Our school team is entering the 2008 season's robot game: laps of a carpeted track that passes under a rack 1.98 m high, with large fabric-covered balls.
We need one competition robot that drives, picks up a ball, throws it over the rack, and knocks resting balls off it.

1. Quantity: one this year.
2. Start size, without side padding: at most 711 mm wide, 965 mm long and 1,524 mm high. In play it may never be longer than 2,032 mm.
3. Mass: at most 54.4 kg without battery and padding.
4. The ball is 1,016 mm across and weighs 3.3 kg. The robot takes it from the floor and carries it while driving.
5. It throws the ball over the rack from a standstill.
6. It knocks off a ball lying on the rack with something soft, which must reach at least 100 mm above the rack's top within 2 s.
7. It reaches 2.5 m/s, turns on the spot, and pushes steadily with 200 N.
8. Other robots will hit it. The right side needs padding over at least 750 mm of its length.
9. Power comes from one 12 V, 18 Ah battery (76 x 181 x 167 mm, 5.9 kg). A 7.2 V pack may back up the controller. The rules allow 120 A in all and 40 A for each motor. If air is used, they allow 8.3 bar stored and 4.1 bar at work.
10. One button, reached from outside, cuts all power. If power fails, whatever throws the ball must sink to rest.
11. It carries the field's flag upright, in a holder of 15 to 16 mm bore and at least 250 mm deep, and takes four commands from a hand-held infrared remote.
12. A small tube and sheet-metal shop builds it. There is no time for moulds or dies, and students must service it with hand tools between matches.

---

**1. What the ball and the rack ask for**

The ball weighs 32 N. To clear the rack, its centre must rise from 0.51 m to 2.49 m, which takes 32 N x 1.98 m = 63 J, plus what the moving parts absorb. I take a collision as 10 g.

A lift that carries the ball over the rack needs 1.98 m of travel from a robot 1.52 m high at the start. That means at least two moving stages with the ball hanging ahead of them. A swinging arm that throws needs one pivot, so I choose the arm.

**2. Air or a motor for the throw**

The arm needs about 200 Nm at more than 190 deg/s. A drive motor held to 40 A gives about 0.55 Nm after losses, so even a pair would need 182:1. From 5,300 rpm that leaves 175 deg/s unloaded, and less under load, which is too slow. Air cylinders give the force at once and can be charged beforehand.

**3. Two channels for wheels and arm**

Four lengthwise rails, 25.4 x 50.8 mm with 3.2 mm walls, form a channel 95.6 mm wide on each side. Wheels, chains, arm beams and arm cylinders share it, and every wheel's axle is held at both ends. Wheels on overhung axles would save two rails but bend their bolts at each blow. The middle bay stays 367 mm wide for battery, tanks, compressor and electrics. Above the rails stands a tower of 25.4 mm tube with 1.6 mm walls, its top 690 mm above the floor, all 6061-T6 and welded.

**4. The arm**

- Two stacked tubes on each side pivot 637 mm above the floor, in self-aligning flange bearings. The bearing hangers have 8 mm holes for M6 bolts, so they find their line before they are tightened.
- Two cylinders of 50.8 mm bore give 0.41 MPa x 2,027 mm² = 831 N each. Their lever is 122 mm at rest, so the pair starts with 203 Nm. Ball, arm and fork need about 70 Nm to hold.
- From rest to 50 degrees the rods move 135 mm, which is 1,662 N x 0.135 m = 224 J at full pressure.
- Each cylinder's foot bolt, M10 of grade 10.9, spans the channel: 831 N x 59 x 36.6 / 95.6 = 18.8 Nm, or 191 MPa.

**5. Holding a charged arm**

A valve alone would fill the cylinders while the arm already moves. A hook therefore holds a striker under the arm's cross tube until the cylinders are charged.

- The pull is at most 203 Nm / 0.498 m = 408 N. The hook leans 23 degrees, so the pull runs through its pivot and does not open it.
- The cross tube is loaded off centre: 408 N x 120 x 390 / 511 = 37 Nm, or 33 MPa, plus about 10 MPa of twist from the hanging striker.
- Hook and striker are C45 steel, because they slide on each other under load.
- The latch's valve vents both ends of its cylinder at rest. Only a 40 N spring then shuts the hook, and the returning striker can push it aside.

**6. A fork that folds**

A gripper would have to span 1,016 mm. Two tines 536 mm apart let the ball sink 71 mm between them and lean on the arm's struts. The tines are 19 mm tube and reach 835 mm from their pivots.

- Unfolded they would break the start length, so the fork folds up by hand. Two spring plungers lock it when it drops.
- Tilting runs from -3 to 25 degrees. Ball and fork need about 21 Nm with the ball's centre 0.53 m ahead of the pivots. Two 27 mm cylinders pull 214 N each through bell cranks: 214 x 63/34 x 0.057 x 2 = 45 Nm at the best lever, and about 40 Nm at the worst.
- During a throw the lifters lie on steel stops, so the linkage does not carry the throw.

**7. Drive**

The wheelbase is 610 mm and the rear track 529 mm. With four rubber wheels, sideways grip would outweigh the turning force, so the front wheels carry side rollers.

Two 337 W motors on each side drive through two 14:50 stages, 12.76:1. Then 5,300 / 12.76 = 415 rpm, and on 152.4 mm wheels that is 3.3 m/s unloaded. At 40 A each side gives 14 Nm, so the motors can push with 28 / 0.0762 = 367 N. Pushing 200 N takes about 22 A a motor, 87 A in all. Axles slide 12 mm in slots to tension the chains.

**8. Mast**

A boxing glove tops a square tube that slides 610 mm beside a fixed T-slot bar, in three acetal guides. An air cylinder of 27 mm bore would use 0.35 L x 5.1 = 1.8 L of free air per lift, about a third of a throw. A 12 V winch and cord use none. Tube and glove weigh about 10 N and the winch pulls 100 N running. A 50 N side push at 2.02 m bends the tube by 50 N x 0.74 m = 37 Nm, or 33 MPa. The fixed bar, held up to 0.67 m, sees 50 N x 1.35 m = 68 Nm, or about 43 MPa.

**9. Air, power and stopping**

For a throw, the arm's cylinders take at most 0.97 L x 5.1 = 4.9 L of free air, and latch and fork over 1 L more. Four tanks hold about 1.2 L, and a switch runs the compressor between 6.5 and 7.9 bar. If the switch fails, a relief valve set to 8.1 bar opens; one of 8.6 bar would open only above the 8.3 bar allowed. The compressor's 130 W can deliver at most 0.6 L/s of free air, which needs an opening of about 0.4 mm². How far the pressure rises above 8.1 bar before the valve opens that far has to be measured, and the valve set lower if it passes 8.3 bar. Full tanks give 1.2 x (7.9 - 4.1) = 4.6 L before pressure falls below 4.1 bar: less than a full throw, so its end may be weaker, and the compressor then refills. From 6.5 bar they give only 2.9 L, and the throw ends weaker still. The tanks' volume and the switch's lower limit must therefore be worked out anew, together with the arm's air path.

The main breaker's button stands out through the rear panel. Without power the arm's valve springs back and lets the arm down through a throttle. A valve of that kind would tilt the fork up on stored air, so the fork's has two coils: with both off it vents both ends, and fork and ball sink onto the stops. One hand valve empties tanks and cylinders.

**Bought parts:** motors, gears, shafts, bearings, wheels, chains, cylinders, valves, tanks, compressor, battery, controllers, breakers and glove.

**Making one robot**

- Tube and bar: sawn and drilled in simple jigs; the rails' axle slots are milled. Holes that must line up across a weldment are drilled or reamed after welding.
- Plates: laser-cut, with pivots and bearing seats finished on the mill or in a jig.
- Spacers and bushes: turned, or sawn from round tube. Where M6 and M8 bolts clamp the thin tubes of frame and arm, sleeves take the load.
- Mast guides: milled from acetal.
- Boards and deck: routed from 5 mm polycarbonate, which insulates.
- Bumper: plywood, foam and cloth.

**Assembly and service**

1. Weld the frame, rivet the gussets and hang the arm's bearings.
2. Fit gearboxes, then wheels.
3. Fit pan, boards, tanks, compressor, valves, rear panel and deck.
4. Fit latch, arm, fork and linkage, then the mast.
5. Close the chains, then fit bumper and battery.

Leads and hoses are tied to the tubes, with slack at each joint. The lower board is wired before the upper one goes in; the upper one unplugs and slides out forward. A drive motor comes out with its pinion on, through a 23 mm seat, and a key reaches its screws through the output plate.

**Check against the brief**

The model that follows doesn't yet contain the five changes called for below, and all five hold up its release.

| Need | Verdict |
|---|---|
| Start width and height | Width met: 673 mm over the axle heads. Height 1,520 mm with the mast lowered, only 4 mm to spare, so to be measured with the glove tied on |
| Start length | **Missed**: about 997 mm from the fork's heels to the rear panel's bolts, 32 mm over. The arm beams and the frame's front must both become 40 mm shorter, 8 mm of it for errors in welding; front wheels, chains, tanks and the front bumper bracket have to be fitted in anew |
| Length in play | Met: 1.82 m with the fork level, about 1.93 m in mid-throw |
| Mass | To be weighed: planned at 54 kg complete, about 46 kg bare |
| Pick up and carry | Met on torque; grip on the ball to be tested |
| Throw over the rack | **Missed** as sized: the arm turns too slowly, as the first weak spot shows |
| Knock a ball off | Met on reach: 2,130 mm, 150 mm above the rack; about 1 s at an estimated 600 mm/s, to be tested |
| Speed, turning, push | Speed met: at 2.5 m/s the motors keep a quarter of their stall torque, 0.6 Nm each before losses, and even a push of 200 N takes only 0.3 Nm. Push met for the motors, at 22 A each; turning and carpet grip to be tested |
| Padding | Met: 866 mm, 750 mm needed. Strength in a collision is open, as the last weak spot says |
| Stop, loss of power | Met for motors, arm and fork: the fork's valve vents both ends without power, as the latch's does, at the cost of a second coil. The controller's 7.2 V backup stays live; whether the button must cut that too has to be asked of the team. The sinking speed is to be set |
| Flag, remote | Flag met: 15.7 mm bore, 298 mm deep. Remote open: the deck carries only a bare board, and a receiver that tells four commands apart must be added |
| Current and air limits | Met: 120 A main breaker, 40 A or less for each motor, 7.9 bar stored, 4.1 bar at work. If the pressure switch fails, the relief valve opens at 8.1 bar; that it then keeps below 8.3 bar isn't shown yet |
| Shop and service | Met on tooling: no moulds or dies; service times to be tested |

**Weak spots**

- The throw relies on the ball running out along the tines. At 190 deg/s a ball still 1.07 m from the pivot leaves at 3.6 m/s and falls short; at 1.5 m it leaves at 5 m/s, and must still be running outward to clear the rack. Even if the arm turned at 190 deg/s from the start, so for 50 / 190 = 0.26 s, getting there would take 2 x 0.43 / 0.26² = 13 m/s² outward, more than the swing leaves after the ball's weight. The arm must turn faster, the more so with shorter beams. Its air path from regulator to ports has to be worked out anew, as have the tanks' volume, the pressure switch's lower limit, the cylinders' cushions and the fork's stops; whether 224 J is enough must still be shown.
- After a throw the fork drops back on its stops with an estimated 86 Nm a side, to be tested. The arm must not be fired empty. A switch that feels the ball, even while it lies on the floor, must block the hook's opening without one; its place has to be worked out. The hook's lanyard and its valve's hand override bypass that switch, so the air must be vented before either is used.
- Only the right side is padded, and between the posts its board stands 81 mm above the rail without backing. Whether board, frame and raised mast withstand a blow of 10 g has to be worked out before release. Chains and gears run open. They need covers that come off with hand tools; their shape, past the arm cylinders and round wheels that slide 12 mm, has to be worked out.

design.py (build123d, millimetres) builds the pieces and their assembly, and ends with product, the parts list, where each made piece names the folder of its shop programs. Its other words: bodies: what moves as one, the first standing still; joins: how the copies of a body hold; joints: a tree, each at 0 in the pose drawn; stops: copies that meet at the end of a range; loops: pins that close a linkage; couples: gears, screws, belts and cables; rolls: how it runs on the floor; cables: drawn only; order: each copy with the way it comes from, and how far; show: about six seconds of the product at work; along: threaded on before the wire is fixed; yearly: how many are made in a year; spec: the ratings, loads, sizes and flows of such a product; drives: what moves each axis; tools: tool points with their payload. Part 1 of 5:

FILE: design.py
"""Competition robot of 2008 with a pneumatic throwing arm, a tilting fork and a glove mast.

+x is the fork end, -y the robot's right side, which carries the bumper. Pairs of numbers are (x, z) in side view.
"""

from collections import namedtuple
from functools import cache
from math import acos, atan2, cos, degrees, dist, pi, radians, sin, sqrt, tan

from build123d import *


def polar(point, angle, length, aside=0):
    """The point that lies length along a direction from point, and aside to the left of it."""
    c, s = cos(radians(angle)), sin(radians(angle))
    return point[0] + length * c - aside * s, point[1] + length * s + aside * c


def heading(a, b):
    return degrees(atan2(b[1] - a[1], b[0] - a[0]))


# ---------------------------------------------------------------- stock and holes
SIDES = (-1, 1)  # right, left
TUBE, WALL, HEAVY = 25.4, 1.6, 3.2  # square tube
HALF = TUBE / 2
FLAT, PLATE, THICK = 3.2, 4.8, 6.35  # 1/8, 3/16 and 1/4 inch aluminium
SHEET, LEXAN = 2, 5
CLEAR = {3: 3.4, 4: 4.5, 5: 5.5, 6: 6.6, 8: 8.5, 10: 10.5}  # bolt holes
PIVOT = {6: 6.1, 8: 8.1, 10: 10.1, 12: 12.1}  # reamed holes that turn on a bolt
PILOT = {3.5: 2.7, 4.8: 3.7}  # holes for tapping screws
RIVET_HOLE = 4.1
WASHER = 1.6
PLAY = 0.2  # end play at pivots; the lock nut of a plain pin is run up to it, not tightened

# ---------------------------------------------------------------- frame
LENGTH, WIDTH = 864, 660
RAIL_H, END_H, BASE_TOP = 50.8, 38.1, 118
BASE_BOTTOM, RAIL_Z = BASE_TOP - RAIL_H, BASE_TOP - RAIL_H / 2
END_X = LENGTH / 2 - HALF
RAIL_X = LENGTH / 2 - TUBE
OUTER_Y = WIDTH / 2 - HALF
INNER_Y = OUTER_Y - 121
FRAME_YS = (-OUTER_Y, -INNER_Y, INNER_Y, OUTER_Y)
BAY_Y = INNER_Y - HALF  # half width of the middle bay
CHANNEL_IN, CHANNEL_OUT = INNER_Y + HALF, OUTER_Y - HALF  # the channel for wheels, chains and arm
CHANNEL_Y = (CHANNEL_IN + CHANNEL_OUT) / 2
TOWER_LENGTH, TOWER_TOP, DECK_TOP = 364, 690, 425
TOWER_XS = (-END_X, -END_X + TOWER_LENGTH - TUBE)
TOWER_X = sum(TOWER_XS) / 2
TOWER_GAP = TOWER_LENGTH - 2 * TUBE
TOWER_FRONT = TOWER_XS[1] + HALF
DECK_Z, TOP_Z = DECK_TOP - HALF, TOWER_TOP - HALF
DECK_FRONT, DECK_POST = 165, 38.1
DECK_TUBE_XS = (*TOWER_XS, DECK_FRONT - HALF)
DECK_BEAM_Y = 135
FLOOR_TUBE_XS = (-316, DECK_FRONT - HALF)
DIAGONAL_ANGLE, DIAGONAL_TOP = 50, 588
KNEE_ANGLE, KNEE_TOP_X = 40, -114
INNER_BRACE_TOP, INNER_BRACE_FOOT = (-45, 406), (300, 106)
GUSSET, GUSSET_REACH = 64, 51
GUSSET_RIVETS = ((HALF, -HALF), (HALF, -GUSSET_REACH), (GUSSET_REACH, -HALF), (35, -HALF))
DECK_GUSSET_L, DECK_GUSSET_H, DECK_GUSSET_WEB, DECK_GUSSET_NOTCH = 142, 47, 25, 4
DECK_GUSSET_RIVETS = ((HALF, 13), (HALF, 38), (47, -HALF), (110, -HALF))
RAIL_SCREW_XS, FRONT_SCREW_Y, INNER_BRACE_BOLT = (347, 367), 308, 55
PAN_XS = (-430, 385)
PAN_SCREW_XS = (-385, -245, -85, 60, 230, 365)
PAN_HANGER_YS = (-60, 60)  # the pan hangs from the rear member behind the battery
DECK_SCREW_YS = (-85, 85)
DECK_FACE = DECK_TOP + LEXAN
PANEL_T, PANEL_EDGE_Y = 3, -125
PANEL_SCREWS = ((-290, BASE_TOP - END_H / 2), (-150, BASE_TOP - END_H / 2), (-285, DECK_Z), (-230, DECK_Z))

# ---------------------------------------------------------------- drive
WHEEL_D, HUB_D, HUB_W = 152.4, 60, 38
AXLE_Z, REAR_X = WHEEL_D / 2, -300
WHEEL_SHIFT = 7.5  # rear wheels lie outboard of the channel's middle, front wheels inboard
WHEEL_BEARING, HUB_GRIP = (15, 28, 7), 0.06  # 6902, tight in its plastic hub
AXLE_HOLE, AXLE_LENGTH, AXLE_THREAD = 10.2, 160, 32
TAKE_UP = 12  # each axle slides this far from the gearbox, which takes up more than two links of its chain
HUB_CIRCLE = 47.6  # six-hole wheel hub pattern
ROLLERS, ROLLER_D, ROLLER_L, ROLLER_ROW = 10, 24, 28, 11
CHAIN_PITCH, CHAIN_ROLLER, CHAIN_INSIDE, CHAIN_W, CHAIN_H = 9.525, 5.08, 4.8, 11, 8.8  # ANSI 35
SPROCKET_TEETH, SPROCKET_T, SPROCKET_HUB = 22, 4.3, 2 * WHEEL_SHIFT
SPROCKET_R = CHAIN_PITCH / 2 / sin(pi / SPROCKET_TEETH)
REAR_SPAN, FRONT_SPAN = 16, 50  # chain pitches between centres
OUTPUT_Z = 140
GEARBOX_X = REAR_X + sqrt((REAR_SPAN * CHAIN_PITCH) ** 2 - (OUTPUT_Z - AXLE_Z) ** 2)
FRONT_X = GEARBOX_X + sqrt((FRONT_SPAN * CHAIN_PITCH) ** 2 - (OUTPUT_Z - AXLE_Z) ** 2)
SPROCKET_RING = 11
SPROCKET_OFFSET = HUB_W / 2 + SPROCKET_RING + SPROCKET_T / 2
REAR_Y, FRONT_Y = CHANNEL_Y + WHEEL_SHIFT, CHANNEL_Y - WHEEL_SHIFT
SPACER_D, SPIGOT_PAST = 18, 4  # the axle spacers pass through the bearings and centre the hub spacer
SHORT_SPACER = CHANNEL_OUT - REAR_Y - HUB_W / 2 - PLAY
LONG_SPACER = CHANNEL_OUT - FRONT_Y - HUB_W / 2 - PLAY

# The gearbox has its origin on the output shaft, in the outer face of the output plate; z points to the wheels.
MODULE, PINION_TEETH, GEAR_TEETH, SHIFT, BACKLASH = 1.25, 14, 50, 0.3, 0.08
CENTRES = MODULE * (PINION_TEETH + GEAR_TEETH) / 2
STAGE = GEAR_TEETH / PINION_TEETH
CLUSTER = (0, CENTRES)
MOTOR_SPREAD = 33
MOTORS = [(s * MOTOR_SPREAD, CENTRES + sqrt(CENTRES**2 - MOTOR_SPREAD**2)) for s in SIDES]
MOTOR_D, MOTOR_L, MOTOR_PILOT, MOTOR_HOLES, MOTOR_SHAFT, MOTOR_KEY = 64, 110, 19.05, 50.8, 8, 2  # 2.5 inch CIM motor face
MOTOR_SCREWS = [polar(m, heading(CLUSTER, m), 0, s * MOTOR_HOLES / 2) for m in MOTORS for s in SIDES]
BOX_W, BOX_TOP, BOX_GAP = 132, 100, 30
BOX_POSTS = [(s * 58, y) for s in SIDES for y in (-10, 92)]
BOX_MOUNTS = [(s * 45, -58) for s in SIDES]
BOX_DOWELS, DOWEL, DOWEL_L = [(s * 58, 15) for s in SIDES], 6, 40
MOTOR_FACE = -2 * THICK - BOX_GAP
SHAFT, SHAFT_PLAY, COLLAR = 12.7, 0.04, 15  # half-inch hexagon shaft
BEARING_D, BEARING_W, BEARING_FLANGE = 28.575, 7.95, 1.6  # FR8 bearing
SEAT = BEARING_D - 0.025
GEAR_FACE, GEAR_L, PINION_FACE = 9.5, 11.5, 11
BOX_NEAR, BOX_FAR = -BEARING_W - 0.1, MOTOR_FACE + BEARING_W + 0.1  # the room between the bearings
SPROCKET_SEAT = FRONT_Y - SPROCKET_OFFSET + SPROCKET_T / 2 - SPROCKET_HUB - BAY_Y
SHAFT_END = SPROCKET_SEAT + 2 * SPROCKET_HUB
ENCODER_SHAFT, ENCODER_HOLES = 6.35, 46

# ---------------------------------------------------------------- arm
ARM_Y, ARM_PIVOT, ARM_ANGLE = 268, (TOWER_X, 637), -3
ARM_SWING = 50  # the ball leaves here, upward and to the rear, over the glove
ARM_IN, ARM_OUT = ARM_Y - HALF, ARM_Y + HALF


def on_arm(along, up=0):
    return polar(ARM_PIVOT, ARM_ANGLE, along, up)


ARM_TAIL, UPPER_END = 178, 616
STRUT_TOP, STRUT_ANGLE, STRUT_LENGTH = on_arm(635, HALF), -79, 562
STRUT_MITRE = 90 + STRUT_ANGLE - ARM_ANGLE
LOWER_END = 635 + HALF * tan(radians(STRUT_MITRE)) - HALF / cos(radians(STRUT_MITRE))
BRACE_ON_BEAM, BRACE_ON_STRUT, BRACE_T, BRACE_END = 508, 127, 12.7, 16
BRACE_TOP, BRACE_FOOT = on_arm(BRACE_ON_BEAM), polar(STRUT_TOP, STRUT_ANGLE, BRACE_ON_STRUT)
HANGER_L, HANGER_H, HANGER_BOLTS, HANGER_HOLE = 90, 50.8, 54, 24
HANGER_BOLT_HOLE = 8  # the hangers float on their bolts, which are tightened once the arm's axles are in
FLANGE_HOLES, FLANGE_T, FLANGE_L, ARM_AXLE = 63.5, 6, 16, 12  # two-bolt flange bearing
ARM_HUB_D = 19
ARM_HUB_YS = (CHANNEL_IN + FLAT + FLANGE_L, CHANNEL_OUT - FLAT - FLANGE_L)
RAM_FOOT, LUG_ALONG, LUG_DROP, LUG_T = (178, RAIL_Z), 162, 32, 9.5
RAM_EYE = on_arm(LUG_ALONG, -LUG_DROP)
STOP_D, STOP_Z, STOP_CHAMFER = 19, 102, 2
STOP_TOUCH = STOP_Z + STOP_D / 2 - STOP_CHAMFER
STOP_LENGTH = STRUT_TOP[0] + (STOP_TOUCH - STRUT_TOP[1]) / tan(radians(STRUT_ANGLE)) + HALF / sin(radians(STRUT_ANGLE)) - LENGTH / 2

# ---------------------------------------------------------------- fork and its linkage
FORK_PIVOT, FORK_ANGLE, FORK_LOW, FORK_HIGH, FORK_FOLD = (524, 70), 21, -3, 25, 81


def on_fork(along, up=0):
    return polar(FORK_PIVOT, FORK_ANGLE, along, up)


TINE, TINE_LENGTH, TINE_TAIL = 19, 835, 11
TIP_STRIP_AT, TIP_STRIP_W, TIP_RIVET_AT = 785, 38.1, 828
DOUBLER_SPAN, DOUBLER_BOLTS, SPARE_HOLE_AT = (48, 206), (148, 192), 112
HEEL_FRONT, HEEL_BEND_AT, HEEL_LENGTH, HEEL_ANGLE, HEEL_T = 60, 10, 54, 8, 3
FOOT_BACK, FOOT_FRONT, FOOT_H, FOOT_RIVET_UP = 42, 28, 22, 7
FOOT_RIVET = polar(STRUT_TOP, STRUT_ANGLE, STRUT_LENGTH - FOOT_RIVET_UP)
FOOT_EAR = ((-FOOT_BACK, 0), (-47, 26), (-47, 46), (-26, 46), (-8, 0))  # of the inner plate
FORK_STOP_UP, FORK_STOP_D = 35, 14
FORK_STOP = polar(STRUT_TOP, STRUT_ANGLE, STRUT_LENGTH - FORK_STOP_UP)
FOOT_FLANGE_HOLES, FOOT_FLANGE_T = 34, 5
BUSH_D, BUSH_FLANGE = 12, WASHER - PLAY
LINK_OUT = ARM_IN - FLAT - WASHER  # outer face of cranks and lifters
LINK_Y, LINK_IN = LINK_OUT - PLATE / 2, LINK_OUT - PLATE
BUSH_L = BUSH_FLANGE + PLATE + 2 * PLAY
TAIL_OUT, TAIL_Y = LINK_OUT - BUSH_L, LINK_Y - BUSH_L  # the fork's tail plates lie inboard of the lifters
FORK_BAR_AT, FORK_BAR_W = 86, 32
LIFT_BAR_SIZE, LIFT_BAR_R, LIFT_BAR_ANGLE = 9.5, 33, 120
CATCH_R, CATCH_ANGLE, CATCH_PIN, CATCH_THREAD, CATCH_STROKE = 19, -20, 6, 10, 6  # index plunger
CATCH = polar(FORK_PIVOT, FORK_ANGLE + CATCH_ANGLE, CATCH_R)
LIFTER_ARM, LIFTER_ANGLE = 57, 167
LIFTER_PIN = polar(FORK_PIVOT, FORK_ANGLE + LIFTER_ANGLE, LIFTER_ARM)
CRANK_ALONG, CRANK_SHORT, CRANK_LONG, CRANK_ANGLE, CRANK_SPREAD = 572, 34, 63, 0, 105
CRANK_PIVOT = on_arm(CRANK_ALONG, TUBE)
CRANK_PIN = polar(CRANK_PIVOT, CRANK_ANGLE, CRANK_SHORT)
CRANK_EYE = polar(CRANK_PIVOT, CRANK_ANGLE - CRANK_SPREAD, CRANK_LONG)
PUSH_ROD, PUSH_ROD_END = 12.7, 10
PUSH_ROD_Y = LINK_IN - WASHER - PUSH_ROD / 2
TILT_ALONG, TILT_DROP, TILT_PLATE, TILT_BOLT = 385, 34, (-9, 87), (73, 13)
TILT_FOOT = on_arm(TILT_ALONG, -TILT_DROP)


def tilt_reach(fork_angle):
    """The distance between the tilt cylinder's pins, with the fork at that angle."""
    lifter_pin = polar(FORK_PIVOT, fork_angle + LIFTER_ANGLE, LIFTER_ARM)
    across, rod = dist(CRANK_PIVOT, lifter_pin), dist(LIFTER_PIN, CRANK_PIN)
    crank_angle = heading(CRANK_PIVOT, lifter_pin) + degrees(acos((CRANK_SHORT**2 + across**2 - rod**2) / (2 * CRANK_SHORT * across)))
    return dist(TILT_FOOT, polar(CRANK_PIVOT, crank_angle - CRANK_SPREAD, CRANK_LONG))


# ---------------------------------------------------------------- latch
LATCH_Y, LATCH_PIVOT, LATCH_LEAN = -DECK_BEAM_Y, (192, 405), 23
LATCH_SWING = LATCH_LEAN  # open, the hook stands upright against the housing's rear wall
LATCH_BOX, LATCH_BOX_H, LATCH_BOX_TOP = 50.8, 38, 423
HOOK_REACH, HOOK_EAR, HOOK_PLAY, STRIKER_D, STRIKER_GAP = 42, (-52, 42), 1.5, 12, 14
STRIKER_PIN = polar(LATCH_PIVOT, 90 - LATCH_LEAN, HOOK_REACH)
HOOK_EYE = polar(LATCH_PIVOT, -LATCH_LEAN, *HOOK_EAR)
CROSS_ALONG, STRIKER_UP = polar((0, 0), heading(ARM_PIVOT, STRIKER_PIN) - ARM_ANGLE, dist(ARM_PIVOT, STRIKER_PIN))
LATCH_FOOT = (-294, HOOK_EYE[1])
LATCH_BRACKET_L, LATCH_BRACKET_H, LATCH_BRACKET_NOSE = 70, 45, 12
LATCH_BOLT_XS = (LATCH_FOOT[0] - 22, LATCH_FOOT[0] - 47)

# ---------------------------------------------------------------- air cylinders
# closed is the least distance between the pins, and is set on the clevis's thread. spacer is the barrel's length beyond the stroke: a stop tube
# in the arm's cylinders, and room for the spring that pushes out the latch's rod. Cushions and spring are left undrawn
Ram = namedtuple("Ram", "bore outside rod stroke spacer closed neck cap piston head pin tang slot clevis throat")
ARM_STROKE, LATCH_STROKE = 240, 102
ARM_RAM = Ram(50.8, 53, 15.9, ARM_STROKE, 65, dist(RAM_FOOT, polar(ARM_PIVOT, ARM_ANGLE + ARM_SWING, LUG_ALONG, -LUG_DROP)) - ARM_STROKE, 20, 26, 24, 34, 10, 19, LUG_T + 2 * PLAY, 25, 24)
TILT_RAM = Ram(27, 28.5, 8, 50.8, 0, tilt_reach(FORK_HIGH), 16, 20, 16, 28, 6, 9.5, PLATE + 2 * PLAY, 12, 17)  # 1-1/16 x 2 inch, 167 closed
TILT_PIN_L = 40
TILT_FACE = LINK_Y - TILT_RAM.tang / 2 - PLAY - 2 * WASHER + TILT_PIN_L  # outer face of the tilt cylinder's bracket
LATCH_RAM = Ram(38.1, 40, 11.1, LATCH_STROKE, 101, dist(LATCH_FOOT, HOOK_EYE) - LATCH_STROKE, 20, 26, 28, 37, 8, TUBE - 2 * FLAT - 2 * PLAY, THICK + 2 * PLAY, 20, 16)
PORT, PORT_DEPTH, PORT_PITCH = 10, 6, 0.94  # 1/8 NPT
BIG_PORT, BIG_DEPTH, BIG_PITCH = 13.5, 9, 1.41  # 1/4 NPT
HOSE, ELBOW_H, ELBOW_L = 6.35, 12, 16
COLLET_D, COLLET_L, COLLET_STEM, TEE_WAYS = 9, 6, 6, ((-1, 0, 0), (1, 0, 0), (0, 0, -1))

# ---------------------------------------------------------------- mast
MAST_X, MAST_Y, MAST_TOP, MAST_POST_X = TOWER_X, DECK_BEAM_Y, 1295, -160
SLIDER_Y, SLIDER_LENGTH = MAST_Y + 31, 1000
MAST_DOWN, MAST_UP = 135, 475
MAST_FOOT = DECK_TOP + FLAT
PAD_T = 3
SLIDER_FOOT = MAST_FOOT + MAST_DOWN + PAD_T
SLOT_W, SLOT_LIP, SLOT_ROOM, SLOT_CORE, MAST_PORT = 6.5, 2.2, 14.3, 9, 5.2  # 1 inch T-slot bar
MAST_ARM_ZS = (443, 670)
STAY_FOOT, STAY_TOP = (-338, 416), (MAST_X, 625)
GUIDE_ZS, GUIDE_H, GUIDE_WALL, GUIDE_FRONT, GUIDE_PLAY = (1096, 1192, 1280), 19, 6.3, 10, 0.2
GUIDE_X, GUIDE_FACE = HALF + GUIDE_WALL, MAST_Y - HALF - GUIDE_FRONT
LUG_TOP = GUIDE_ZS[0] - GUIDE_H / 2 - MAST_UP
LUG_BOLT_Z = LUG_TOP - 16
SHEAVE_D, SHEAVE_ROOT, SHEAVE_T, CORD = 40, 29, 10, 3
CORD_X = MAST_X - GUIDE_X - BUSH_FLANGE - PLAY - SHEAVE_T / 2
HOLE_STRIP_W, HOLE_STRIP_X, HOLE_STRIP_Z, HOLE_STRIP_HOLES = 28, -23, 1100, 5
FLAG_X, FLAG_TOP, FLAG_D, FLAG_WALL, FLAG_LENGTH = -146, 1258, 21.3, 2.8, 298  # half-inch pipe
FLAG_BRACKET_T, FLAG_BRACKET_H, FLAG_BRACKET_Y = 3, 24, MAST_Y + 17
FLAG_PLUG_Z, FLAG_PLUG = 1213, (5, 8, 16)
SWITCH_ZS = (475, 1058)  # a little closer together than the travel, so that each stays made to the end of it
SWITCH, MAGNET = (24, 40, 14), (24, 28, 8)
WINCH_Y, WINCH_Z, DRUM_D, DRUM_FLANGE, DRUM_L = 88, 480, 32, 46, 26
WINCH_X = CORD_X - DRUM_L / 2 - 4  # front face of the winch bracket
WINCH_BRACKET_W, WINCH_BRACKET_H, WINCH_BRACKET_FOOT, WINCH_HOLES, WINCH_SHAFT = 50, 63.5, 31.75, 32, 10
WINCH_BOLTS = [(CORD_X, WINCH_Y + s * 16) for s in SIDES]  # in line with the cord, through a tube of the frame
GLOVE_Z, GLOVE_TURN = 1440, 42
# Rows of the glove: height, centre across, centre toward the back, half width, half depth.
CUFF_ROWS = ((0, 5, 0, 46, 37), (5, 5, 0, 51, 42), (11, 5, 0, 53, 44), (17, 5, 0, 51, 42), (22, 5, 0, 48, 39), (27, 5, 0, 51, 42), (33, 5, 0, 53, 44), (39, 5, 0, 52, 43), (44, 5, 0, 49, 40))
GLOVE_ROWS = (CUFF_ROWS[-1], (75, 12, 2, 59, 46), (110, 11, 4, 66, 52), (145, 0, 0, 69, 56),
              (175, -8, -8, 66, 56), (198, -13, -14, 52, 44), (211, -16, -17, 29, 25), (215, -17, -18, 9, 8))
THUMB_ROWS = ((36, -30, -8, 16, 14), (58, -50, -12, 26, 24), (85, -72, -17, 30, 28), (112, -88, -22, 29, 27), (135, -94, -26, 22, 21), (147, -95, -28, 13, 12), (150, -95, -28, 5, 4))

# ---------------------------------------------------------------- electrics and air supply
BATTERY, BATTERY_X = (76, 181, 167), -368
BOARD_XS, BOARD_YS, BOARD_ZS = (-252, -28), (176, 160), (250, 325)  # the upper board slides out between the valves
BOARD_RODS = [(x, s * 150) for x in (-240, -40) for s in SIDES]
LOWER_FACE, UPPER_FACE = BOARD_ZS[0] + LEXAN, BOARD_ZS[1] + LEXAN
EAR_T = 4
# A boxed unit: length, width, height, distance between its two screws, and its places (x, y).
Unit = namedtuple("Unit", "length width height holes places")
VICTOR = Unit(56, 56, 22, 68, ((-185, -128), (-97, -128), (-185, 128), (-97, 128), (-185, 58)))
MAXI_BLOCK = Unit(56, 84, 18, 68, ((-97, -42),))
FUSE_PANEL = Unit(56, 76, 16, 68, ((-97, 52),))
POWER_BLOCK = Unit(44, 60, 34, 56, ((-190, -38),))
CONTROLLER = Unit(127, 165, 30, 139, ((-140, -42),))
SPIKE = Unit(41, 36, 25, 53, ((-185, 84), (-185, 134), (-97, 84), (-97, 134)))
RADIO = Unit(130, 76, 22, 142, ((-200, -CHANNEL_Y),))
BREAKER = Unit(48, 56, 32, 62, ((-CHANNEL_Y, 345),))  # on the rear panel: (y, z)
BUTTON_D, BUTTON_RIM, BUTTON_H = 22, 28, 6
PLUG = Unit(36, 80, 16, 48, ((-CHANNEL_Y + 8, 228),))  # on the rear panel: (y, z)
BACKUP, BACKUP_AT = (58, 30, 16), (-190, -142)
RADIO_SHELF_XS, RADIO_SHELF_SCREW_XS = (-284, -112), (-268, -128)
IR_BOARD, IR_AT, IR_HOLES, IR_SPACER, IR_PLUG_X = (72, 36, 1.6), (66, -162), (62, 26), 5, -24
TANK_D, TANK_L, TANK_X, TANK_YS, TANK_CLAMP_XS = 53, 160, 215, (-111, -37, 37, 111), (245, 345)
TANK_Z = BASE_BOTTOM + TANK_D / 2
TANK_STRIP_X, TANK_STRIP_L, TANK_BOLT_Y = 362, 170, 74
COMPRESSOR_X, MOUNT_H = 50, 16
COMPRESSOR_Z = BASE_BOTTOM + MOUNT_H
COMPRESSOR_FEET = ((-44.45, 60), (44.45, 60), (0, 60 - 131.8))  # the compressor's three-foot pattern
OUTLET = (30, 55, 117)
MANIFOLD = (COMPRESSOR_X + OUTLET[0] + 32, OUTLET[1], COMPRESSOR_Z + OUTLET[2])
MANIFOLD_AF, MANIFOLD_ENDS, MANIFOLD_RISER, VENT_AT, GAUGE_AT = 20, (-24, 88), 42, 70, 56
REGULATOR_Y, REGULATOR_HOLES = -20, 56
VALVE, VALVE_HOLES, VALVE_X, VALVE_Z = (26, 68, 18), 40, DECK_FRONT - 12, 302
LATCH_VALVE_Z = 500
COIL_PITCH = 12  # of the two coils on the fork's valve and the latch's
TEES = (((212, -72, 218), 30), ((186, -92, 212), 20), ((232, 60, 172), 0))  # place, and slope of the run
DECK_TEES = ((118, -26), (146, 26))

# ---------------------------------------------------------------- bumper and ball
BUMPER_XS, BUMPER_Z, BUMPER_H, PLYWOOD, NOODLE = (-446, 420), 72, 127, 19, 63.5
BACKING_T, BACKING_H, BACKING_INSET = 9, 62, 14  # it bears on rail, posts and diagonal, above the axles' heads
BUMPER_Y = -WIDTH / 2 - BACKING_T  # back of the board
BUMPER_LENGTH = BUMPER_XS[1] - BUMPER_XS[0]
CLOTH, CLOTH_LAP, CLOTH_R, CLOTH_FOLD = 0.5, 22, 0.5, (50, 22)
BUMPER_BRACKET_XS, BUMPER_BRACKET_L, BUMPER_BRACKET_LEG, BUMPER_SCREWS = (-205, 378), 56, 38.1, 34
STAPLE_XS = [BUMPER_XS[0] + 33 + 160 * k for k in range(6)]
BALL_D, BALL_AT, BALL_SKIN = 1016, (824, 642), 4
# Places on the ball are (azimuth, elevation). Its cover has twelve panels: the faces of a cube, each split in two.
SEAM_ENDS = ((-53, 50), (-39, -21))
ZIP_ENDS, ZIP_W, PATCH_AT, PATCH, TAB_AT, TAB = ((-95, -19), (-79, -15)), 20, (-75.5, -13), (64, 54), (-96, -19.4), (16, 34)


# ================================================================ ways of building
# A sawn bar lies along x from 0, w across y and h across z. A hole is drilled from the face that it names, through everything if it has no depth.
Bar = namedtuple("Bar", "shape w h wall length holes mitres", defaults=((), (0, 0)))
Drill = namedtuple("Drill", "face x d aside depth", defaults=(0, None))


def square_tube(length, holes=(), mitres=(0, 0)):
    return Bar("box", TUBE, TUBE, WALL, length, tuple(holes), mitres)


def mouth(bar, hole):
    """The plane in which a hole begins; its z points out of the bar."""
    corner = bar.shape in ("angle", "channel")
    ys = (0, bar.w) if bar.shape == "angle" else (-bar.w / 2, bar.w / 2)
    zs = (0, bar.h) if corner else (-bar.h / 2, bar.h / 2)
    way = 1 if hole.face[0] == "+" else -1
    if hole.face[1] == "Y":
        return Plane((hole.x, ys[way > 0], hole.aside), z_dir=(0, way, 0))
    return Plane((hole.x, hole.aside, zs[way > 0]), z_dir=(0, 0, way))


def sawn(bar):
    w, h, wall, spare = bar.w, bar.h, bar.wall, 2 * bar.w
    with BuildPart() as part:
        with BuildSketch(Plane.YZ.offset(-spare)):
            if bar.shape == "tube":
                Circle(w / 2)
                Circle(w / 2 - wall, mode=Mode.SUBTRACT)
            elif bar.shape == "angle":
                Polygon((0, 0), (w, 0), (w, wall), (wall, wall), (wall, h), (0, h), align=None)
            elif bar.shape == "channel":
                Rectangle(w, h, align=(Align.CENTER, Align.MIN))
                with Locations((0, wall)):
                    Rectangle(w - 2 * wall, h, align=(Align.CENTER, Align.MIN), mode=Mode.SUBTRACT)
            else:
                Rectangle(w, h)
                if bar.shape == "box":
                    Rectangle(w - 2 * wall, h - 2 * wall, mode=Mode.SUBTRACT)
        extrude(amount=bar.length + 2 * spare)
        for x, mitre, keep in zip((0, bar.length), bar.mitres, (Keep.TOP, Keep.BOTTOM)):
            split(bisect_by=Plane((x, 0, 0), z_dir=(1, -tan(radians(mitre)), 0)), keep=keep)
        for hole in bar.holes:
            with Locations(mouth(bar, hole)):
                Hole(hole.d / 2, hole.depth or w + h)
    return part.part


# A turned sleeve stands on z = 0: its bore, and its steps as (diameter, length), from the bottom up.
Sleeve = namedtuple("Sleeve", "bore steps chamfer", defaults=(0.3,))


def sleeve_outline(sleeve):
    """(radius, z) along the outside, from the bottom face to the top face, with both ends chamfered."""
    points, z, c = [], 0, sleeve.chamfer
    for d, length in sleeve.steps:
        points += [(d / 2, z), (d / 2, z + length)]
        z += length
    first, last = points[0][0], points[-1][0]
    return [(first - c, 0), (first, c), *points[1:-1], (last, z - c), (last - c, z)]


def revolved(*points):
    """A solid about z from its half section, as (radius, z)."""
    with BuildPart() as part:
        with BuildSketch(Plane.XZ):
            Polygon(*points, align=None)
        revolve(axis=Axis.Z)
    return part.part


def turned(sleeve):
    outline = sleeve_outline(sleeve)
    return revolved((sleeve.bore / 2, 0), *outline, (sleeve.bore / 2, outline[-1][1]))


def ring(bore, outside, low, high):
    return revolved((bore / 2, low), (outside / 2, low), (outside / 2, high), (bore / 2, high))


def hexagon(flats):
    with BuildSketch() as outline:
        RegularPolygon(flats / 2, 6, major_radius=False)
    return outline.sketch


def sector(radius, start, end):
    with BuildSketch() as outline:
        with BuildLine():
            Polyline(polar((0, 0), start, radius), (0, 0), polar((0, 0), end, radius))
            CenterArc((0, 0), radius, start, end - start)
        make_face()
    return outline.sketch


def teeth(count, shift):
    """The outline of an involute gear of 20 degrees, with a tooth on +x."""
    pitch = MODULE * count / 2
    base, root, tip = pitch * cos(radians(20)), pitch - MODULE * (1.25 - shift), pitch + MODULE * (1 + shift)
    start, foot = max(base, root + 0.3 * MODULE), degrees(0.2 * MODULE / root)

    def half_tooth(r):
        pressure = acos(base / r)
        at_pitch = (MODULE * (pi / 2 + 2 * shift * tan(radians(20))) - BACKLASH) / (2 * pitch)
        return degrees(at_pitch + tan(radians(20)) - radians(20) - tan(pressure) + pressure)

    flank = [(r, half_tooth(r)) for r in (start + (tip - start) * k / 4 for k in range(5))]
    with BuildSketch() as outline:
        with BuildLine():
            for k in range(count):
                middle, following = 360 * k / count, 360 * (k + 1) / count
                rising = [polar((0, 0), middle - a, r) for r, a in flank]
                falling = [polar((0, 0), middle + a, r) for r, a in reversed(flank)]
                Spline(*rising)
                Line(rising[-1], falling[0])
                Spline(*falling)
                Polyline(falling[-1], polar((0, 0), middle + flank[0][1] + foot, root),
                         polar((0, 0), following - flank[0][1] - foot, root), polar((0, 0), following - flank[0][1], start))
        make_face()
    return outline.sketch


def in_mesh(turn, count, toward, other_count):
    """How far a gear is turned to mesh with one of count teeth, which is turned by turn and sees it in the direction toward."""
    return toward + 180 - (180 - (toward - turn) * count) / other_count


def band(width, height, top_radius, thickness, breadth):
    """A strap drawn tight round width x height, standing on z = 0, breadth long in x."""
    with BuildPart() as part:
        for grow, mode in ((thickness, Mode.ADD), (0, Mode.SUBTRACT)):
            with BuildSketch(Plane.YZ) as section:
                with Locations((0, height / 2)):
                    Rectangle(width + 2 * grow, height + 2 * grow)
                fillet(section.vertices().group_by(Axis.Y)[-1], top_radius + grow)
                fillet(section.vertices().group_by(Axis.Y)[0], 0.4 + grow)
            extrude(amount=breadth / 2, both=True, mode=mode)
    return part.part


BUTTON_HEADS = {3: (5.7, 1.65, 2), 4: (7.6, 2.2, 2.5), 5: (9.5, 2.75, 3), 6: (10.5, 3.3, 4), 8: (14, 4.4, 5), 10: (17.5, 5.5, 6)}
CAP_HEADS = {5: (8.5, 4), 12: (18, 10)}
TAPPING_HEADS = {3.5: (6.6, 2.9), 4.8: (9.1, 4)}
# Shoulder screws, by their shoulder: thread, pitch, length of thread, head, height of head, key.
SHOULDERS = {6: (5, 0.8, 9.5, 10, 4.5, 3), 8: (6, 1, 11, 13, 5.5, 4), 10: (8, 1.25, 13, 16, 7, 5)}
LOCK_NUTS = {3: (5.5, 2.4, 4), 4: (7, 3.2, 5), 5: (8, 4.7, 6.2), 6: (10, 5.2, 7), 8: (13, 6.8, 9.2), 10: (16, 8.4, 11.4), 12: (18, 10.8, 14.4)}


def with_socket(screw, top, key):
    with BuildPart() as part:
        add(screw)
        with BuildSketch(Plane.XY.offset(top)):
            RegularPolygon(key / 2, 6, major_radius=False)
        extrude(amount=-0.55 * top, mode=Mode.SUBTRACT)
    return part.part


@cache
def button_screw(d, length):
    head, high, key = BUTTON_HEADS[d]
    return with_socket(revolved((0, -length), (d / 2 - 0.5, -length), (d / 2, 0.5 - length), (d / 2, 0), (head / 2, 0), (head / 2, 0.15 * high),
                                (0.4 * head, 0.6 * high), (0.25 * head, high), (0, high)), high, key)


@cache
def cap_screw(d, length):
    head, key = CAP_HEADS[d]
    return with_socket(revolved((0, -length), (d / 2 - 0.5, -length), (d / 2, 0.5 - length), (d / 2, 0), (head / 2, 0), (head / 2, 0.9 * d),
                                (head / 2 - 0.1 * d, d), (0, d)), d, key)


@cache
def shoulder_screw(d, length):
    size, _, threaded, head, high, key = SHOULDERS[d]
    tip = -length - threaded
    return with_socket(revolved((0, tip), (size / 2 - 0.5, tip), (size / 2, tip + 0.5), (size / 2, -length), (d / 2, -length), (d / 2, 0), (head / 2, 0),
                                (head / 2, high - 0.5), (head / 2 - 0.5, high), (0, high)), high, key)


@cache
def hex_bolt(d, length):
    with BuildPart() as part:
        add(revolved((0, -length), (d / 2 - 0.6, -length), (d / 2, 0.6 - length), (d / 2, 0), (0, 0)))
        with BuildSketch():
            RegularPolygon(LOCK_NUTS[d][0] / 2, 6, major_radius=False)
        extrude(amount=0.64 * d)
    return part.part


@cache
def tapping_screw(d, length):
    head, high = TAPPING_HEADS[d]
    return revolved((0, -length), (0.1 * d, -length), (d / 2, 0.8 * d - length), (d / 2, 0), (head / 2, 0), (head / 2, 0.55 * high), (0.33 * head, high), (0, high))


@cache
def lock_nut(d):
    flats, body, high = LOCK_NUTS[d]
    with BuildPart() as part:
        with BuildSketch():
            RegularPolygon(flats / 2, 6, major_radius=False)
        extrude(amount=body)
        Cylinder(0.45 * flats, high, align=(Align.CENTER, Align.CENTER, Align.MIN))
        Hole(d / 2)
    return part.part


@cache
def washer(d):
    return ring(d + 0.4, 2 * d, 0, WASHER)


@cache
def rivet(d, grip):
    head = [(0.875 * d, 0), (0.7 * d, 0.35 * d), (0.35 * d, 0.55 * d), (0, 0.6 * d)]
    return revolved(*[(r, -grip - z) for r, z in reversed(head)], (d / 2, -grip), (d / 2, 0), *head)


# ================================================================ frame
CRUSH = Sleeve(6.2, ((10, TUBE - WALL),))  # keeps a bolt from squashing a thin tube
RAIL_SLEEVE = Sleeve(6.2, ((10, TUBE - HEAVY),))
CRUSH_HOLE = 10.2


def sleeved(face, x, aside=0, way_in=CRUSH_HOLE, d=CLEAR[6]):
    """A bolt hole whose near wall lets a crush sleeve or a screw's head in."""
    return Drill(face, x, way_in, aside, 7), Drill(face, x, d, aside)


def through_rail(x, z, d):
    return Drill("+Y", x + RAIL_X, d, z - RAIL_Z)


AXLE_SLOTS = [(RAIL_X + x + way * TAKE_UP / 2, AXLE_Z - RAIL_Z) for x, way in zip((REAR_X, FRONT_X), SIDES)]
OUTER_RAIL = Bar("box", TUBE, RAIL_H, HEAVY, 2 * RAIL_X, (through_rail(*RAM_FOOT, AXLE_HOLE), *(Drill("+Z", x + RAIL_X, CLEAR[6]) for x in BUMPER_BRACKET_XS)))
INNER_RAIL = Bar("box", TUBE, RAIL_H, HEAVY, 2 * RAIL_X,
                 (through_rail(*RAM_FOOT, AXLE_HOLE), *(hole for x, z in BOX_MOUNTS for hole in sleeved("+Y", RAIL_X + GEARBOX_X + x, OUTPUT_Z + z - RAIL_Z)),
                  *(Drill(face, x + RAIL_X, PILOT[4.8], depth=6) for face, xs in (("-Z", PAN_SCREW_XS), ("+Z", RAIL_SCREW_XS)) for x in xs)))
FRONT_MEMBER = Bar("box", TUBE, END_H, HEAVY, WIDTH,
                   tuple(Drill(face, WIDTH / 2 + s * y, PILOT[4.8], aside, 6) for s in SIDES
                         for face, y, aside in (("-Y", ARM_Y, STOP_Z - BASE_TOP + END_H / 2), ("-Y", FRONT_SCREW_Y, 0), ("+Z", INNER_Y, 0))))
REAR_MEMBER = Bar("box", TUBE, END_H, HEAVY, WIDTH, (*(Drill("+Y", WIDTH / 2 + y, PILOT[4.8], depth=6) for y, _ in PANEL_SCREWS[:2]),
                                                     *(Drill("-Z", WIDTH / 2 + y, PILOT[4.8], depth=6) for y in PAN_HANGER_YS)))
PAN_SPACER = Bar("tube", 10, 10, 1.5, RAIL_H - END_H)
BATTERY_STOP = square_tube(2 * BAY_Y)
FLOOR_TUBE = square_tube(2 * BAY_Y, (Drill("+Z", BAY_Y + REGULATOR_Y + s * REGULATOR_HOLES / 2, PILOT[3.5], depth=4) for s in SIDES))
POST_LENGTH = TOWER_TOP - BASE_TOP
TOWER_POST = square_tube(POST_LENGTH, (Drill("+Z", POST_LENGTH + z, RIVET_HOLE, depth=4) for _, z in GUSSET_RIVETS[:2]))
REAR_POST = square_tube(POST_LENGTH, (*TOWER_POST.holes, *(Drill("+Z", DECK_TOP - BASE_TOP + z, RIVET_HOLE, depth=4) for _, z in DECK_GUSSET_RIVETS[:2])))
TOP_RAIL = square_tube(TOWER_GAP, [*(Drill("+Z", x, RIVET_HOLE, depth=4) for u, _ in GUSSET_RIVETS[2:] for x in (u - TUBE, TOWER_GAP - u + TUBE)),
                                   *(hole for s in SIDES for hole in sleeved("+Y", (TOWER_GAP + s * HANGER_BOLTS) / 2))])
TOWER_REAR = TOWER_XS[0] + HALF
MIDDLE_RAIL = square_tube(TOWER_GAP, (Drill("+Y", u - TUBE, RIVET_HOLE, depth=4) for u, _ in DECK_GUSSET_RIVETS[2:]))
SHELF_RAIL = square_tube(TOWER_GAP, (*(hole._replace(face="-Y") for hole in MIDDLE_RAIL.holes), *(Drill("+Z", x - TOWER_REAR, PILOT[3.5], depth=4) for x in RADIO_SHELF_SCREW_XS)))
WINCH_BEAM = square_tube(2 * DECK_BEAM_Y - TUBE, (hole for _, y in WINCH_BOLTS for hole in sleeved("-Z", DECK_BEAM_Y - HALF + y)))
LATCH_BEAM = square_tube(TOWER_GAP, (hole for x in LATCH_BOLT_XS for hole in sleeved("-Z", x - TOWER_REAR)))
DECK_RAIL = square_tube(DECK_FRONT - DECK_POST - TOWER_FRONT)
DECK_TUBE = square_tube(2 * BAY_Y, (Drill("+Z", BAY_Y + y, PILOT[3.5], depth=4) for y in DECK_SCREW_YS))
TIE = square_tube(CHANNEL_OUT - CHANNEL_IN)
PANEL_TIE = square_tube(TIE.length, (Drill("+Y", CHANNEL_OUT + y, PILOT[4.8], depth=4) for y, _ in PANEL_SCREWS[2:]))
DECK_POST_BAR = Bar("box", DECK_POST, TUBE, WALL, DECK_TOP - BASE_TOP,
                    tuple(Drill("+Z", VALVE_Z - BASE_TOP + s * VALVE_HOLES / 2, PILOT[3.5], DECK_FRONT - DECK_POST / 2 - VALVE_X) for s in SIDES))
DIAGONAL = square_tube((DIAGONAL_TOP - BASE_TOP) / sin(radians(DIAGONAL_ANGLE)), mitres=(-DIAGONAL_ANGLE, 90 - DIAGONAL_ANGLE))
KNEE_BRACE = square_tube((KNEE_TOP_X - TOWER_REAR) / cos(radians(KNEE_ANGLE)), mitres=(KNEE_ANGLE, KNEE_ANGLE - 90))
KNEE_FOOT = (TOWER_REAR, DECK_TOP - TUBE - KNEE_BRACE.length * sin(radians(KNEE_ANGLE)))
INNER_BRACE_L, INNER_BRACE_ANGLE = dist(INNER_BRACE_TOP, INNER_BRACE_FOOT), heading(INNER_BRACE_TOP, INNER_BRACE_FOOT)
INNER_BRACE = Bar("rect", TUBE, FLAT, 0, INNER_BRACE_L, (Drill("+Z", INNER_BRACE_L - INNER_BRACE_BOLT, CLEAR[5]),))
MAST_POST = square_tube(TOWER_TOP - DECK_TOP)
MAST_TIE = square_tube(BAY_Y - MAST_Y - HALF)
MAST_ARM = Bar("box", TUBE, TUBE, HEAVY, MAST_POST_X - MAST_X + TUBE - 6, sleeved("+Z", HALF, d=CLEAR[5]))
MAST_STAY = Bar("rect", TUBE, FLAT, 0, dist(STAY_FOOT, STAY_TOP) + 10, (Drill("+Z", dist(STAY_FOOT, STAY_TOP), CLEAR[5]),))
MAST_STEP = Bar("rect", 38.1, FLAT, 0, INNER_Y - MAST_Y + HALF)
LATCH_HOUSING = Bar("box", LATCH_BOX, LATCH_BOX, HEAVY, LATCH_BOX_H,
                    (Drill("+Z", LATCH_PIVOT[1] - LATCH_BOX_TOP + LATCH_BOX_H, CLEAR[8], DECK_FRONT + LATCH_BOX / 2 - LATCH_PIVOT[0]),))
HANGER = Bar("angle", TUBE, HANGER_H, FLAT, HANGER_L,
             (Drill("-Y", HANGER_L / 2, HANGER_HOLE, TOWER_TOP - TUBE - ARM_PIVOT[1]),
              *(Drill("-Y", (HANGER_L + s * FLANGE_HOLES) / 2, CLEAR[6], TOWER_TOP - TUBE - ARM_PIVOT[1]) for s in SIDES),
              *(Drill("-Z", (HANGER_L + s * HANGER_BOLTS) / 2, HANGER_BOLT_HOLE, FLAT + HALF) for s in SIDES)))


def with_axle_slots(rail):
    with BuildPart() as part:
        add(sawn(rail))
        with BuildSketch(Plane.XZ):
            with Locations(*AXLE_SLOTS):
                SlotCenterToCenter(TAKE_UP, AXLE_HOLE)
        extrude(amount=TUBE, both=True, mode=Mode.SUBTRACT)
    return part.part


def make_outer_rail():
    return with_axle_slots(OUTER_RAIL)


def make_inner_rail():
    return with_axle_slots(INNER_RAIL)


def make_front_member():
    return sawn(FRONT_MEMBER)


def make_rear_member():
    return sawn(REAR_MEMBER)


def make_battery_stop():
    return sawn(BATTERY_STOP)


def make_floor_tube():
    return sawn(FLOOR_TUBE)


def make_tower_post():
    return sawn(TOWER_POST)


def make_rear_post():
    return sawn(REAR_POST)


def make_top_rail():
    return sawn(TOP_RAIL)


def make_middle_rail():
    return sawn(MIDDLE_RAIL)


def make_shelf_rail():
    return sawn(SHELF_RAIL)


def make_latch_beam():
    return sawn(LATCH_BEAM)


def make_winch_beam():
    return sawn(WINCH_BEAM)


def make_deck_rail():
    return sawn(DECK_RAIL)


def make_deck_tube():
    return sawn(DECK_TUBE)


def make_tie():
    return sawn(TIE)


def make_panel_tie():
    return sawn(PANEL_TIE)


def make_deck_post():
    return sawn(DECK_POST_BAR)


def make_diagonal():
    return sawn(DIAGONAL)


def make_knee_brace():
    return sawn(KNEE_BRACE)


def make_inner_brace():
    return sawn(INNER_BRACE)


def make_mast_post():
    return sawn(MAST_POST)


def make_mast_tie():
    return sawn(MAST_TIE)


def make_mast_arm():
    return sawn(MAST_ARM)


def make_mast_stay():
    return sawn(MAST_STAY)


def make_mast_step():
    return sawn(MAST_STEP)


def make_latch_housing():
    return sawn(LATCH_HOUSING)


def make_crush_sleeve():
    return turned(CRUSH)


def make_rail_sleeve():
    return turned(RAIL_SLEEVE)


def make_pan_spacer():
    return sawn(PAN_SPACER)


def make_hanger():
    return sawn(HANGER)


def make_gusset():
    """Its origin is the tower's corner."""
    with BuildPart() as part:
        with BuildSketch() as plan:
            Polygon((0, 0), (0, -GUSSET), (TUBE, -GUSSET), (GUSSET, -TUBE), (GUSSET, 0), align=None)
            fillet(plan.vertices(), 2)
            with Locations(*GUSSET_RIVETS):
                Circle(RIVET_HOLE / 2, mode=Mode.SUBTRACT)
        extrude(amount=SHEET / 2, both=True)
    return part.part


def make_deck_gusset():
    """Its origin is the rear post's back at the deck's height; the notch clears the ties and their welds."""
    notch = DECK_GUSSET_NOTCH
    with BuildPart() as part:
        with BuildSketch() as plan:
            Polygon((0, notch), (TUBE + notch, notch), (TUBE + notch, -TUBE), (DECK_GUSSET_L, -TUBE), (DECK_GUSSET_L, 0), (TUBE + DECK_GUSSET_WEB, 0),
                    (TUBE, DECK_GUSSET_WEB), (TUBE, DECK_GUSSET_H), (0, DECK_GUSSET_H), align=None)
            fillet(plan.vertices(), 2)
            with Locations(*DECK_GUSSET_RIVETS):
                Circle(RIVET_HOLE / 2, mode=Mode.SUBTRACT)
        extrude(amount=SHEET / 2, both=True)
    return part.part


def tube_plug(size, cap):
    # A push-in plug for a square tube whose end lies at z = 0; its gripping ribs are left off
    with BuildPart() as part:
        Box(size - 2 * WALL, size - 2 * WALL, 8, align=(Align.CENTER, Align.CENTER, Align.MAX))
        with BuildSketch():
            RectangleRounded(size, size, 1.5)
        extrude(amount=cap)
    return part.part


def make_tube_plug():
    return tube_plug(TUBE, PAD_T)


STRAP_W, STRAP_T, CLAMP_W, CLAMP_T, TIE_W, TIE_T = 25, 1.5, 12, 0.6, 5, 1.2  # battery strap, hose clamps and cable ties
SLOT, SLOT_PLAY = 4, 0.4  # the slots that these pass

def make_belly_pan():
    # It lies in the product's x and y
    with BuildPart() as part:
        with BuildSketch():
            with Locations((sum(PAN_XS) / 2, 0)):
                RectangleRounded(PAN_XS[1] - PAN_XS[0], 2 * CHANNEL_IN, 6)
            with Locations(*((x, s * INNER_Y) for x in PAN_SCREW_XS for s in SIDES), *((-END_X, y) for y in PAN_HANGER_YS), *((COMPRESSOR_X + x, y) for x, y in COMPRESSOR_FEET),
                           *((TANK_STRIP_X, s * TANK_BOLT_Y) for s in SIDES)):
                Circle(CLEAR[5] / 2, mode=Mode.SUBTRACT)
            with Locations(*BOARD_RODS):
                Circle(CLEAR[6] / 2, mode=Mode.SUBTRACT)
            with Locations(*((x, y + s * (TANK_D / 2 + 1)) for x in TANK_CLAMP_XS for y in TANK_YS for s in SIDES)):
                RectangleRounded(CLAMP_W + SLOT_PLAY, SLOT, 0.5, mode=Mode.SUBTRACT)
            with Locations(*((BATTERY_X, s * (BATTERY[1] / 2 + 1)) for s in SIDES)):
                RectangleRounded(STRAP_W + SLOT_PLAY, SLOT, 0.5, mode=Mode.SUBTRACT)
            with Locations((GEARBOX_X, 0)), GridLocations(0, 105, 1, 3):
                RectangleRounded(130, 80, 15, mode=Mode.SUBTRACT)
        extrude(amount=-SHEET)
    return part.part


def unit_screws(unit):
    return [(x + s * unit.holes / 2, y) for x, y in unit.places for s in SIDES]


IR_SCREWS = [(IR_AT[0] + a * IR_HOLES[0] / 2, IR_AT[1] + b * IR_HOLES[1] / 2) for a in SIDES for b in SIDES]
DECK_SCREWS = [(x, y) for x in DECK_TUBE_XS for y in DECK_SCREW_YS]
DECK_WAYS = ((-380, 25), (-30, 140), (40, 0))  # holes for cables and hoses
WAY_D = 40
LOWER_SCREWS = [at for unit in (VICTOR, MAXI_BLOCK, FUSE_PANEL, POWER_BLOCK) for at in unit_screws(unit)]
UPPER_SCREWS = [at for unit in (CONTROLLER, SPIKE) for at in unit_screws(unit)]
SHELF_SCREWS = [(x, y) for x in RADIO_SHELF_SCREW_XS for y in FRAME_YS[:2]]
PANEL_UNIT_SCREWS = [*unit_screws(BREAKER), *unit_screws(PLUG)]


def make_deck():
    """It lies in the product's x and y; the mast stands in its notch."""
    rear, front, edge, notch, deep = -LENGTH / 2, DECK_FRONT - 8, BAY_Y - 1, MAST_Y - 20, MAST_Y - HALF - TUBE - 3
    with BuildPart() as part:
        with BuildSketch() as plan:
            Polygon((rear, -edge), (front, -edge), (front, edge), (MAST_POST_X + 22, edge), (MAST_POST_X + 22, deep), (MAST_X - 18, deep), (MAST_X - 18, notch),
                    (STAY_FOOT[0] - 22, notch), (STAY_FOOT[0] - 22, edge), (rear, edge), align=None)
            fillet(plan.vertices(), 5)
            for places, d in ((DECK_SCREWS, CLEAR[4]), ([(x, LATCH_Y) for x in LATCH_BOLT_XS], CLEAR[6]), (WINCH_BOLTS, CLEAR[6]), (IR_SCREWS, CLEAR[3]), (DECK_WAYS, WAY_D)):
                with Locations(*places):
                    Circle(d / 2, mode=Mode.SUBTRACT)
        extrude(amount=LEXAN)
    return part.part


def make_grommet():
    # It lines a hole in the deck, whose underside lies at z = 0
    r = WAY_D / 2
    return revolved((r - 3.5, -2), (r + 0.4, -2), (r + 1.2, 0), (r, 0), (r, LEXAN), (r + 3.5, LEXAN), (r + 3.5, LEXAN + 1.5), (r - 3.5, LEXAN + 1.5))


def equipment_board(half_width, screws, slots=()):
    with BuildPart() as part:
        with BuildSketch():
            with Locations((sum(BOARD_XS) / 2, 0)):
                RectangleRounded(BOARD_XS[1] - BOARD_XS[0], 2 * half_width, 6)
            for places, d in ((BOARD_RODS, CLEAR[6]), (screws, CLEAR[4])):
                with Locations(*places):
                    Circle(d / 2, mode=Mode.SUBTRACT)
            for place in slots:
                with Locations(place):
                    Circle(CLEAR[5] / 2, mode=Mode.SUBTRACT)
        extrude(amount=LEXAN)
    return part.part


def make_lower_board():
    return equipment_board(BOARD_YS[0], LOWER_SCREWS)


def make_upper_board():
    return equipment_board(BOARD_YS[1], UPPER_SCREWS, [(BACKUP_AT[0] + s * (BACKUP[0] + TIE_T) / 2, BACKUP_AT[1]) for s in SIDES])


def make_radio_shelf():
    with BuildPart() as part:
        with BuildSketch():
            with Locations((sum(RADIO_SHELF_XS) / 2, -CHANNEL_Y)):
                RectangleRounded(RADIO_SHELF_XS[1] - RADIO_SHELF_XS[0], WIDTH / 2 - BAY_Y - 4, 6)
            with Locations(*SHELF_SCREWS, *unit_screws(RADIO)):
                Circle(CLEAR[4] / 2, mode=Mode.SUBTRACT)
        extrude(amount=LEXAN)
    return part.part


def make_rear_panel():
    """Its x and y are the product's y and z."""
    with BuildPart() as part:
        with BuildSketch() as plan:
            with Locations((-WIDTH / 2, BASE_TOP - END_H)):
                Rectangle(WIDTH / 2 + PANEL_EDGE_Y, DECK_TOP - BASE_TOP + END_H, align=Align.MIN)
            fillet(plan.vertices(), 10)
            for places, d in ((PANEL_SCREWS, CLEAR[5]), (PANEL_UNIT_SCREWS, CLEAR[4]), (BREAKER.places, BUTTON_RIM + 1)):
                with Locations(*places):
                    Circle(d / 2, mode=Mode.SUBTRACT)
        extrude(amount=PANEL_T)
    return part.part


LONG_STANDOFF = Bar("tube", 10, 10, 1.5, BOARD_ZS[0] - BASE_BOTTOM)
SHORT_STANDOFF = Bar("tube", 10, 10, 1.5, BOARD_ZS[1] - LOWER_FACE)
ROD_LENGTH, ROD_TOP = 284, UPPER_FACE + 9.5


def make_long_standoff():
    return sawn(LONG_STANDOFF)


def make_short_standoff():
    return sawn(SHORT_STANDOFF)


def make_board_rod():
    return revolved((0, 0), (3, 0), (3, -ROD_LENGTH), (0, -ROD_LENGTH))


# ================================================================ wheels and chains
def wheel_hub(web):
    """The hub with its bearing seats and the sprocket's screw holes, joined to web. The sprocket side is -z."""
    _, seat, deep = WHEEL_BEARING
    with BuildPart() as part:
        add(web)
        Cylinder(HUB_D / 2, HUB_W)
        Hole(seat / 2 - 2)
        for s in SIDES:
            with Locations((0, 0, s * HUB_W / 2)):
                Hole((seat - HUB_GRIP) / 2, deep)
        with Locations((0, 0, -HUB_W / 2)), PolarLocations(HUB_CIRCLE / 2, 6):
            Hole(PILOT[4.8] / 2, 22)
    return part.part


TREAD_T, TREAD_W = 7, 36


def make_rear_wheel():
    rim = WHEEL_D / 2 - TREAD_T
    with BuildPart() as web:
        add(ring(2 * rim - 8, 2 * rim, -TREAD_W / 2, TREAD_W / 2))
        with PolarLocations((HUB_D / 2 + rim - 4) / 2, 6, 30):
            Box(rim - HUB_D / 2, 9, 22)
    return wheel_hub(web.part)


def make_tread():
    r, w = WHEEL_D / 2, TREAD_W / 2
    return revolved((r - TREAD_T, -w), (r - 2, -w), (r, 2 - w), (r, w - 2), (r - 2, w), (r - TREAD_T, w))


def make_omni_wheel():
    # Two staggered rows of barrel rollers, drawn fast to their plates
    circle = WHEEL_D / 2 - ROLLER_D / 2
    end = sqrt((WHEEL_D / 2) ** 2 - (ROLLER_L / 2) ** 2) - circle
    with BuildPart() as roller:
        with BuildSketch():
            with BuildLine():
                Polyline((end, ROLLER_L / 2), (0, ROLLER_L / 2), (0, -ROLLER_L / 2), (end, -ROLLER_L / 2))
                ThreePointArc((end, -ROLLER_L / 2), (ROLLER_D / 2, 0), (end, ROLLER_L / 2))
            make_face()
        revolve(axis=Axis.Y)
    with BuildPart() as web:
        Cylinder(circle + 4, 2 * ROLLER_ROW + 8)
        for s in SIDES:
            with Locations((0, 0, s * ROLLER_ROW)), PolarLocations(circle, ROLLERS, 270 + (s + 1) * 90 / ROLLERS):
                add(roller.part)
        with PolarLocations(40, 6, 30):
            Hole(8)
    return wheel_hub(web.part)


def make_wheel_bearing_inner():
    return ring(WHEEL_BEARING[0], 19.2, 0, WHEEL_BEARING[2])


def make_wheel_bearing_outer():
    return ring(19.6, WHEEL_BEARING[1], 0, WHEEL_BEARING[2])


def sprocket_teeth():
    seat = CHAIN_ROLLER / 2 + 0.1
    with BuildSketch() as outline:
        Circle(SPROCKET_R + 2.4)
        with PolarLocations(SPROCKET_R, SPROCKET_TEETH):
            Circle(seat, mode=Mode.SUBTRACT)
            Polygon(polar((0, 0), -120, seat), (3, -seat - 2.2), (3, seat + 2.2), polar((0, 0), 120, seat), align=None, mode=Mode.SUBTRACT)
    return outline.sketch


def make_wheel_sprocket():
    with BuildPart() as part:
        extrude(sprocket_teeth(), amount=SPROCKET_T / 2, both=True)
        Hole(BEARING_D / 2)
        with PolarLocations(HUB_CIRCLE / 2, 6):
            Hole(5.1 / 2)
    return part.part


def keyed_bore(d, key):
    with BuildSketch() as bore:
        Circle(d / 2)
        Rectangle(d / 2 + key / 2, key, align=(Align.MIN, Align.CENTER))
    return bore.sketch


def make_drive_sprocket():
    with BuildPart() as part:
        extrude(sprocket_teeth().moved(Pos(0, 0, SPROCKET_HUB)), amount=-SPROCKET_T)
        Cylinder(14, SPROCKET_HUB, align=(Align.CENTER, Align.CENTER, Align.MIN))
        extrude(hexagon(SHAFT), amount=SPROCKET_HUB, mode=Mode.SUBTRACT)
    return part.part
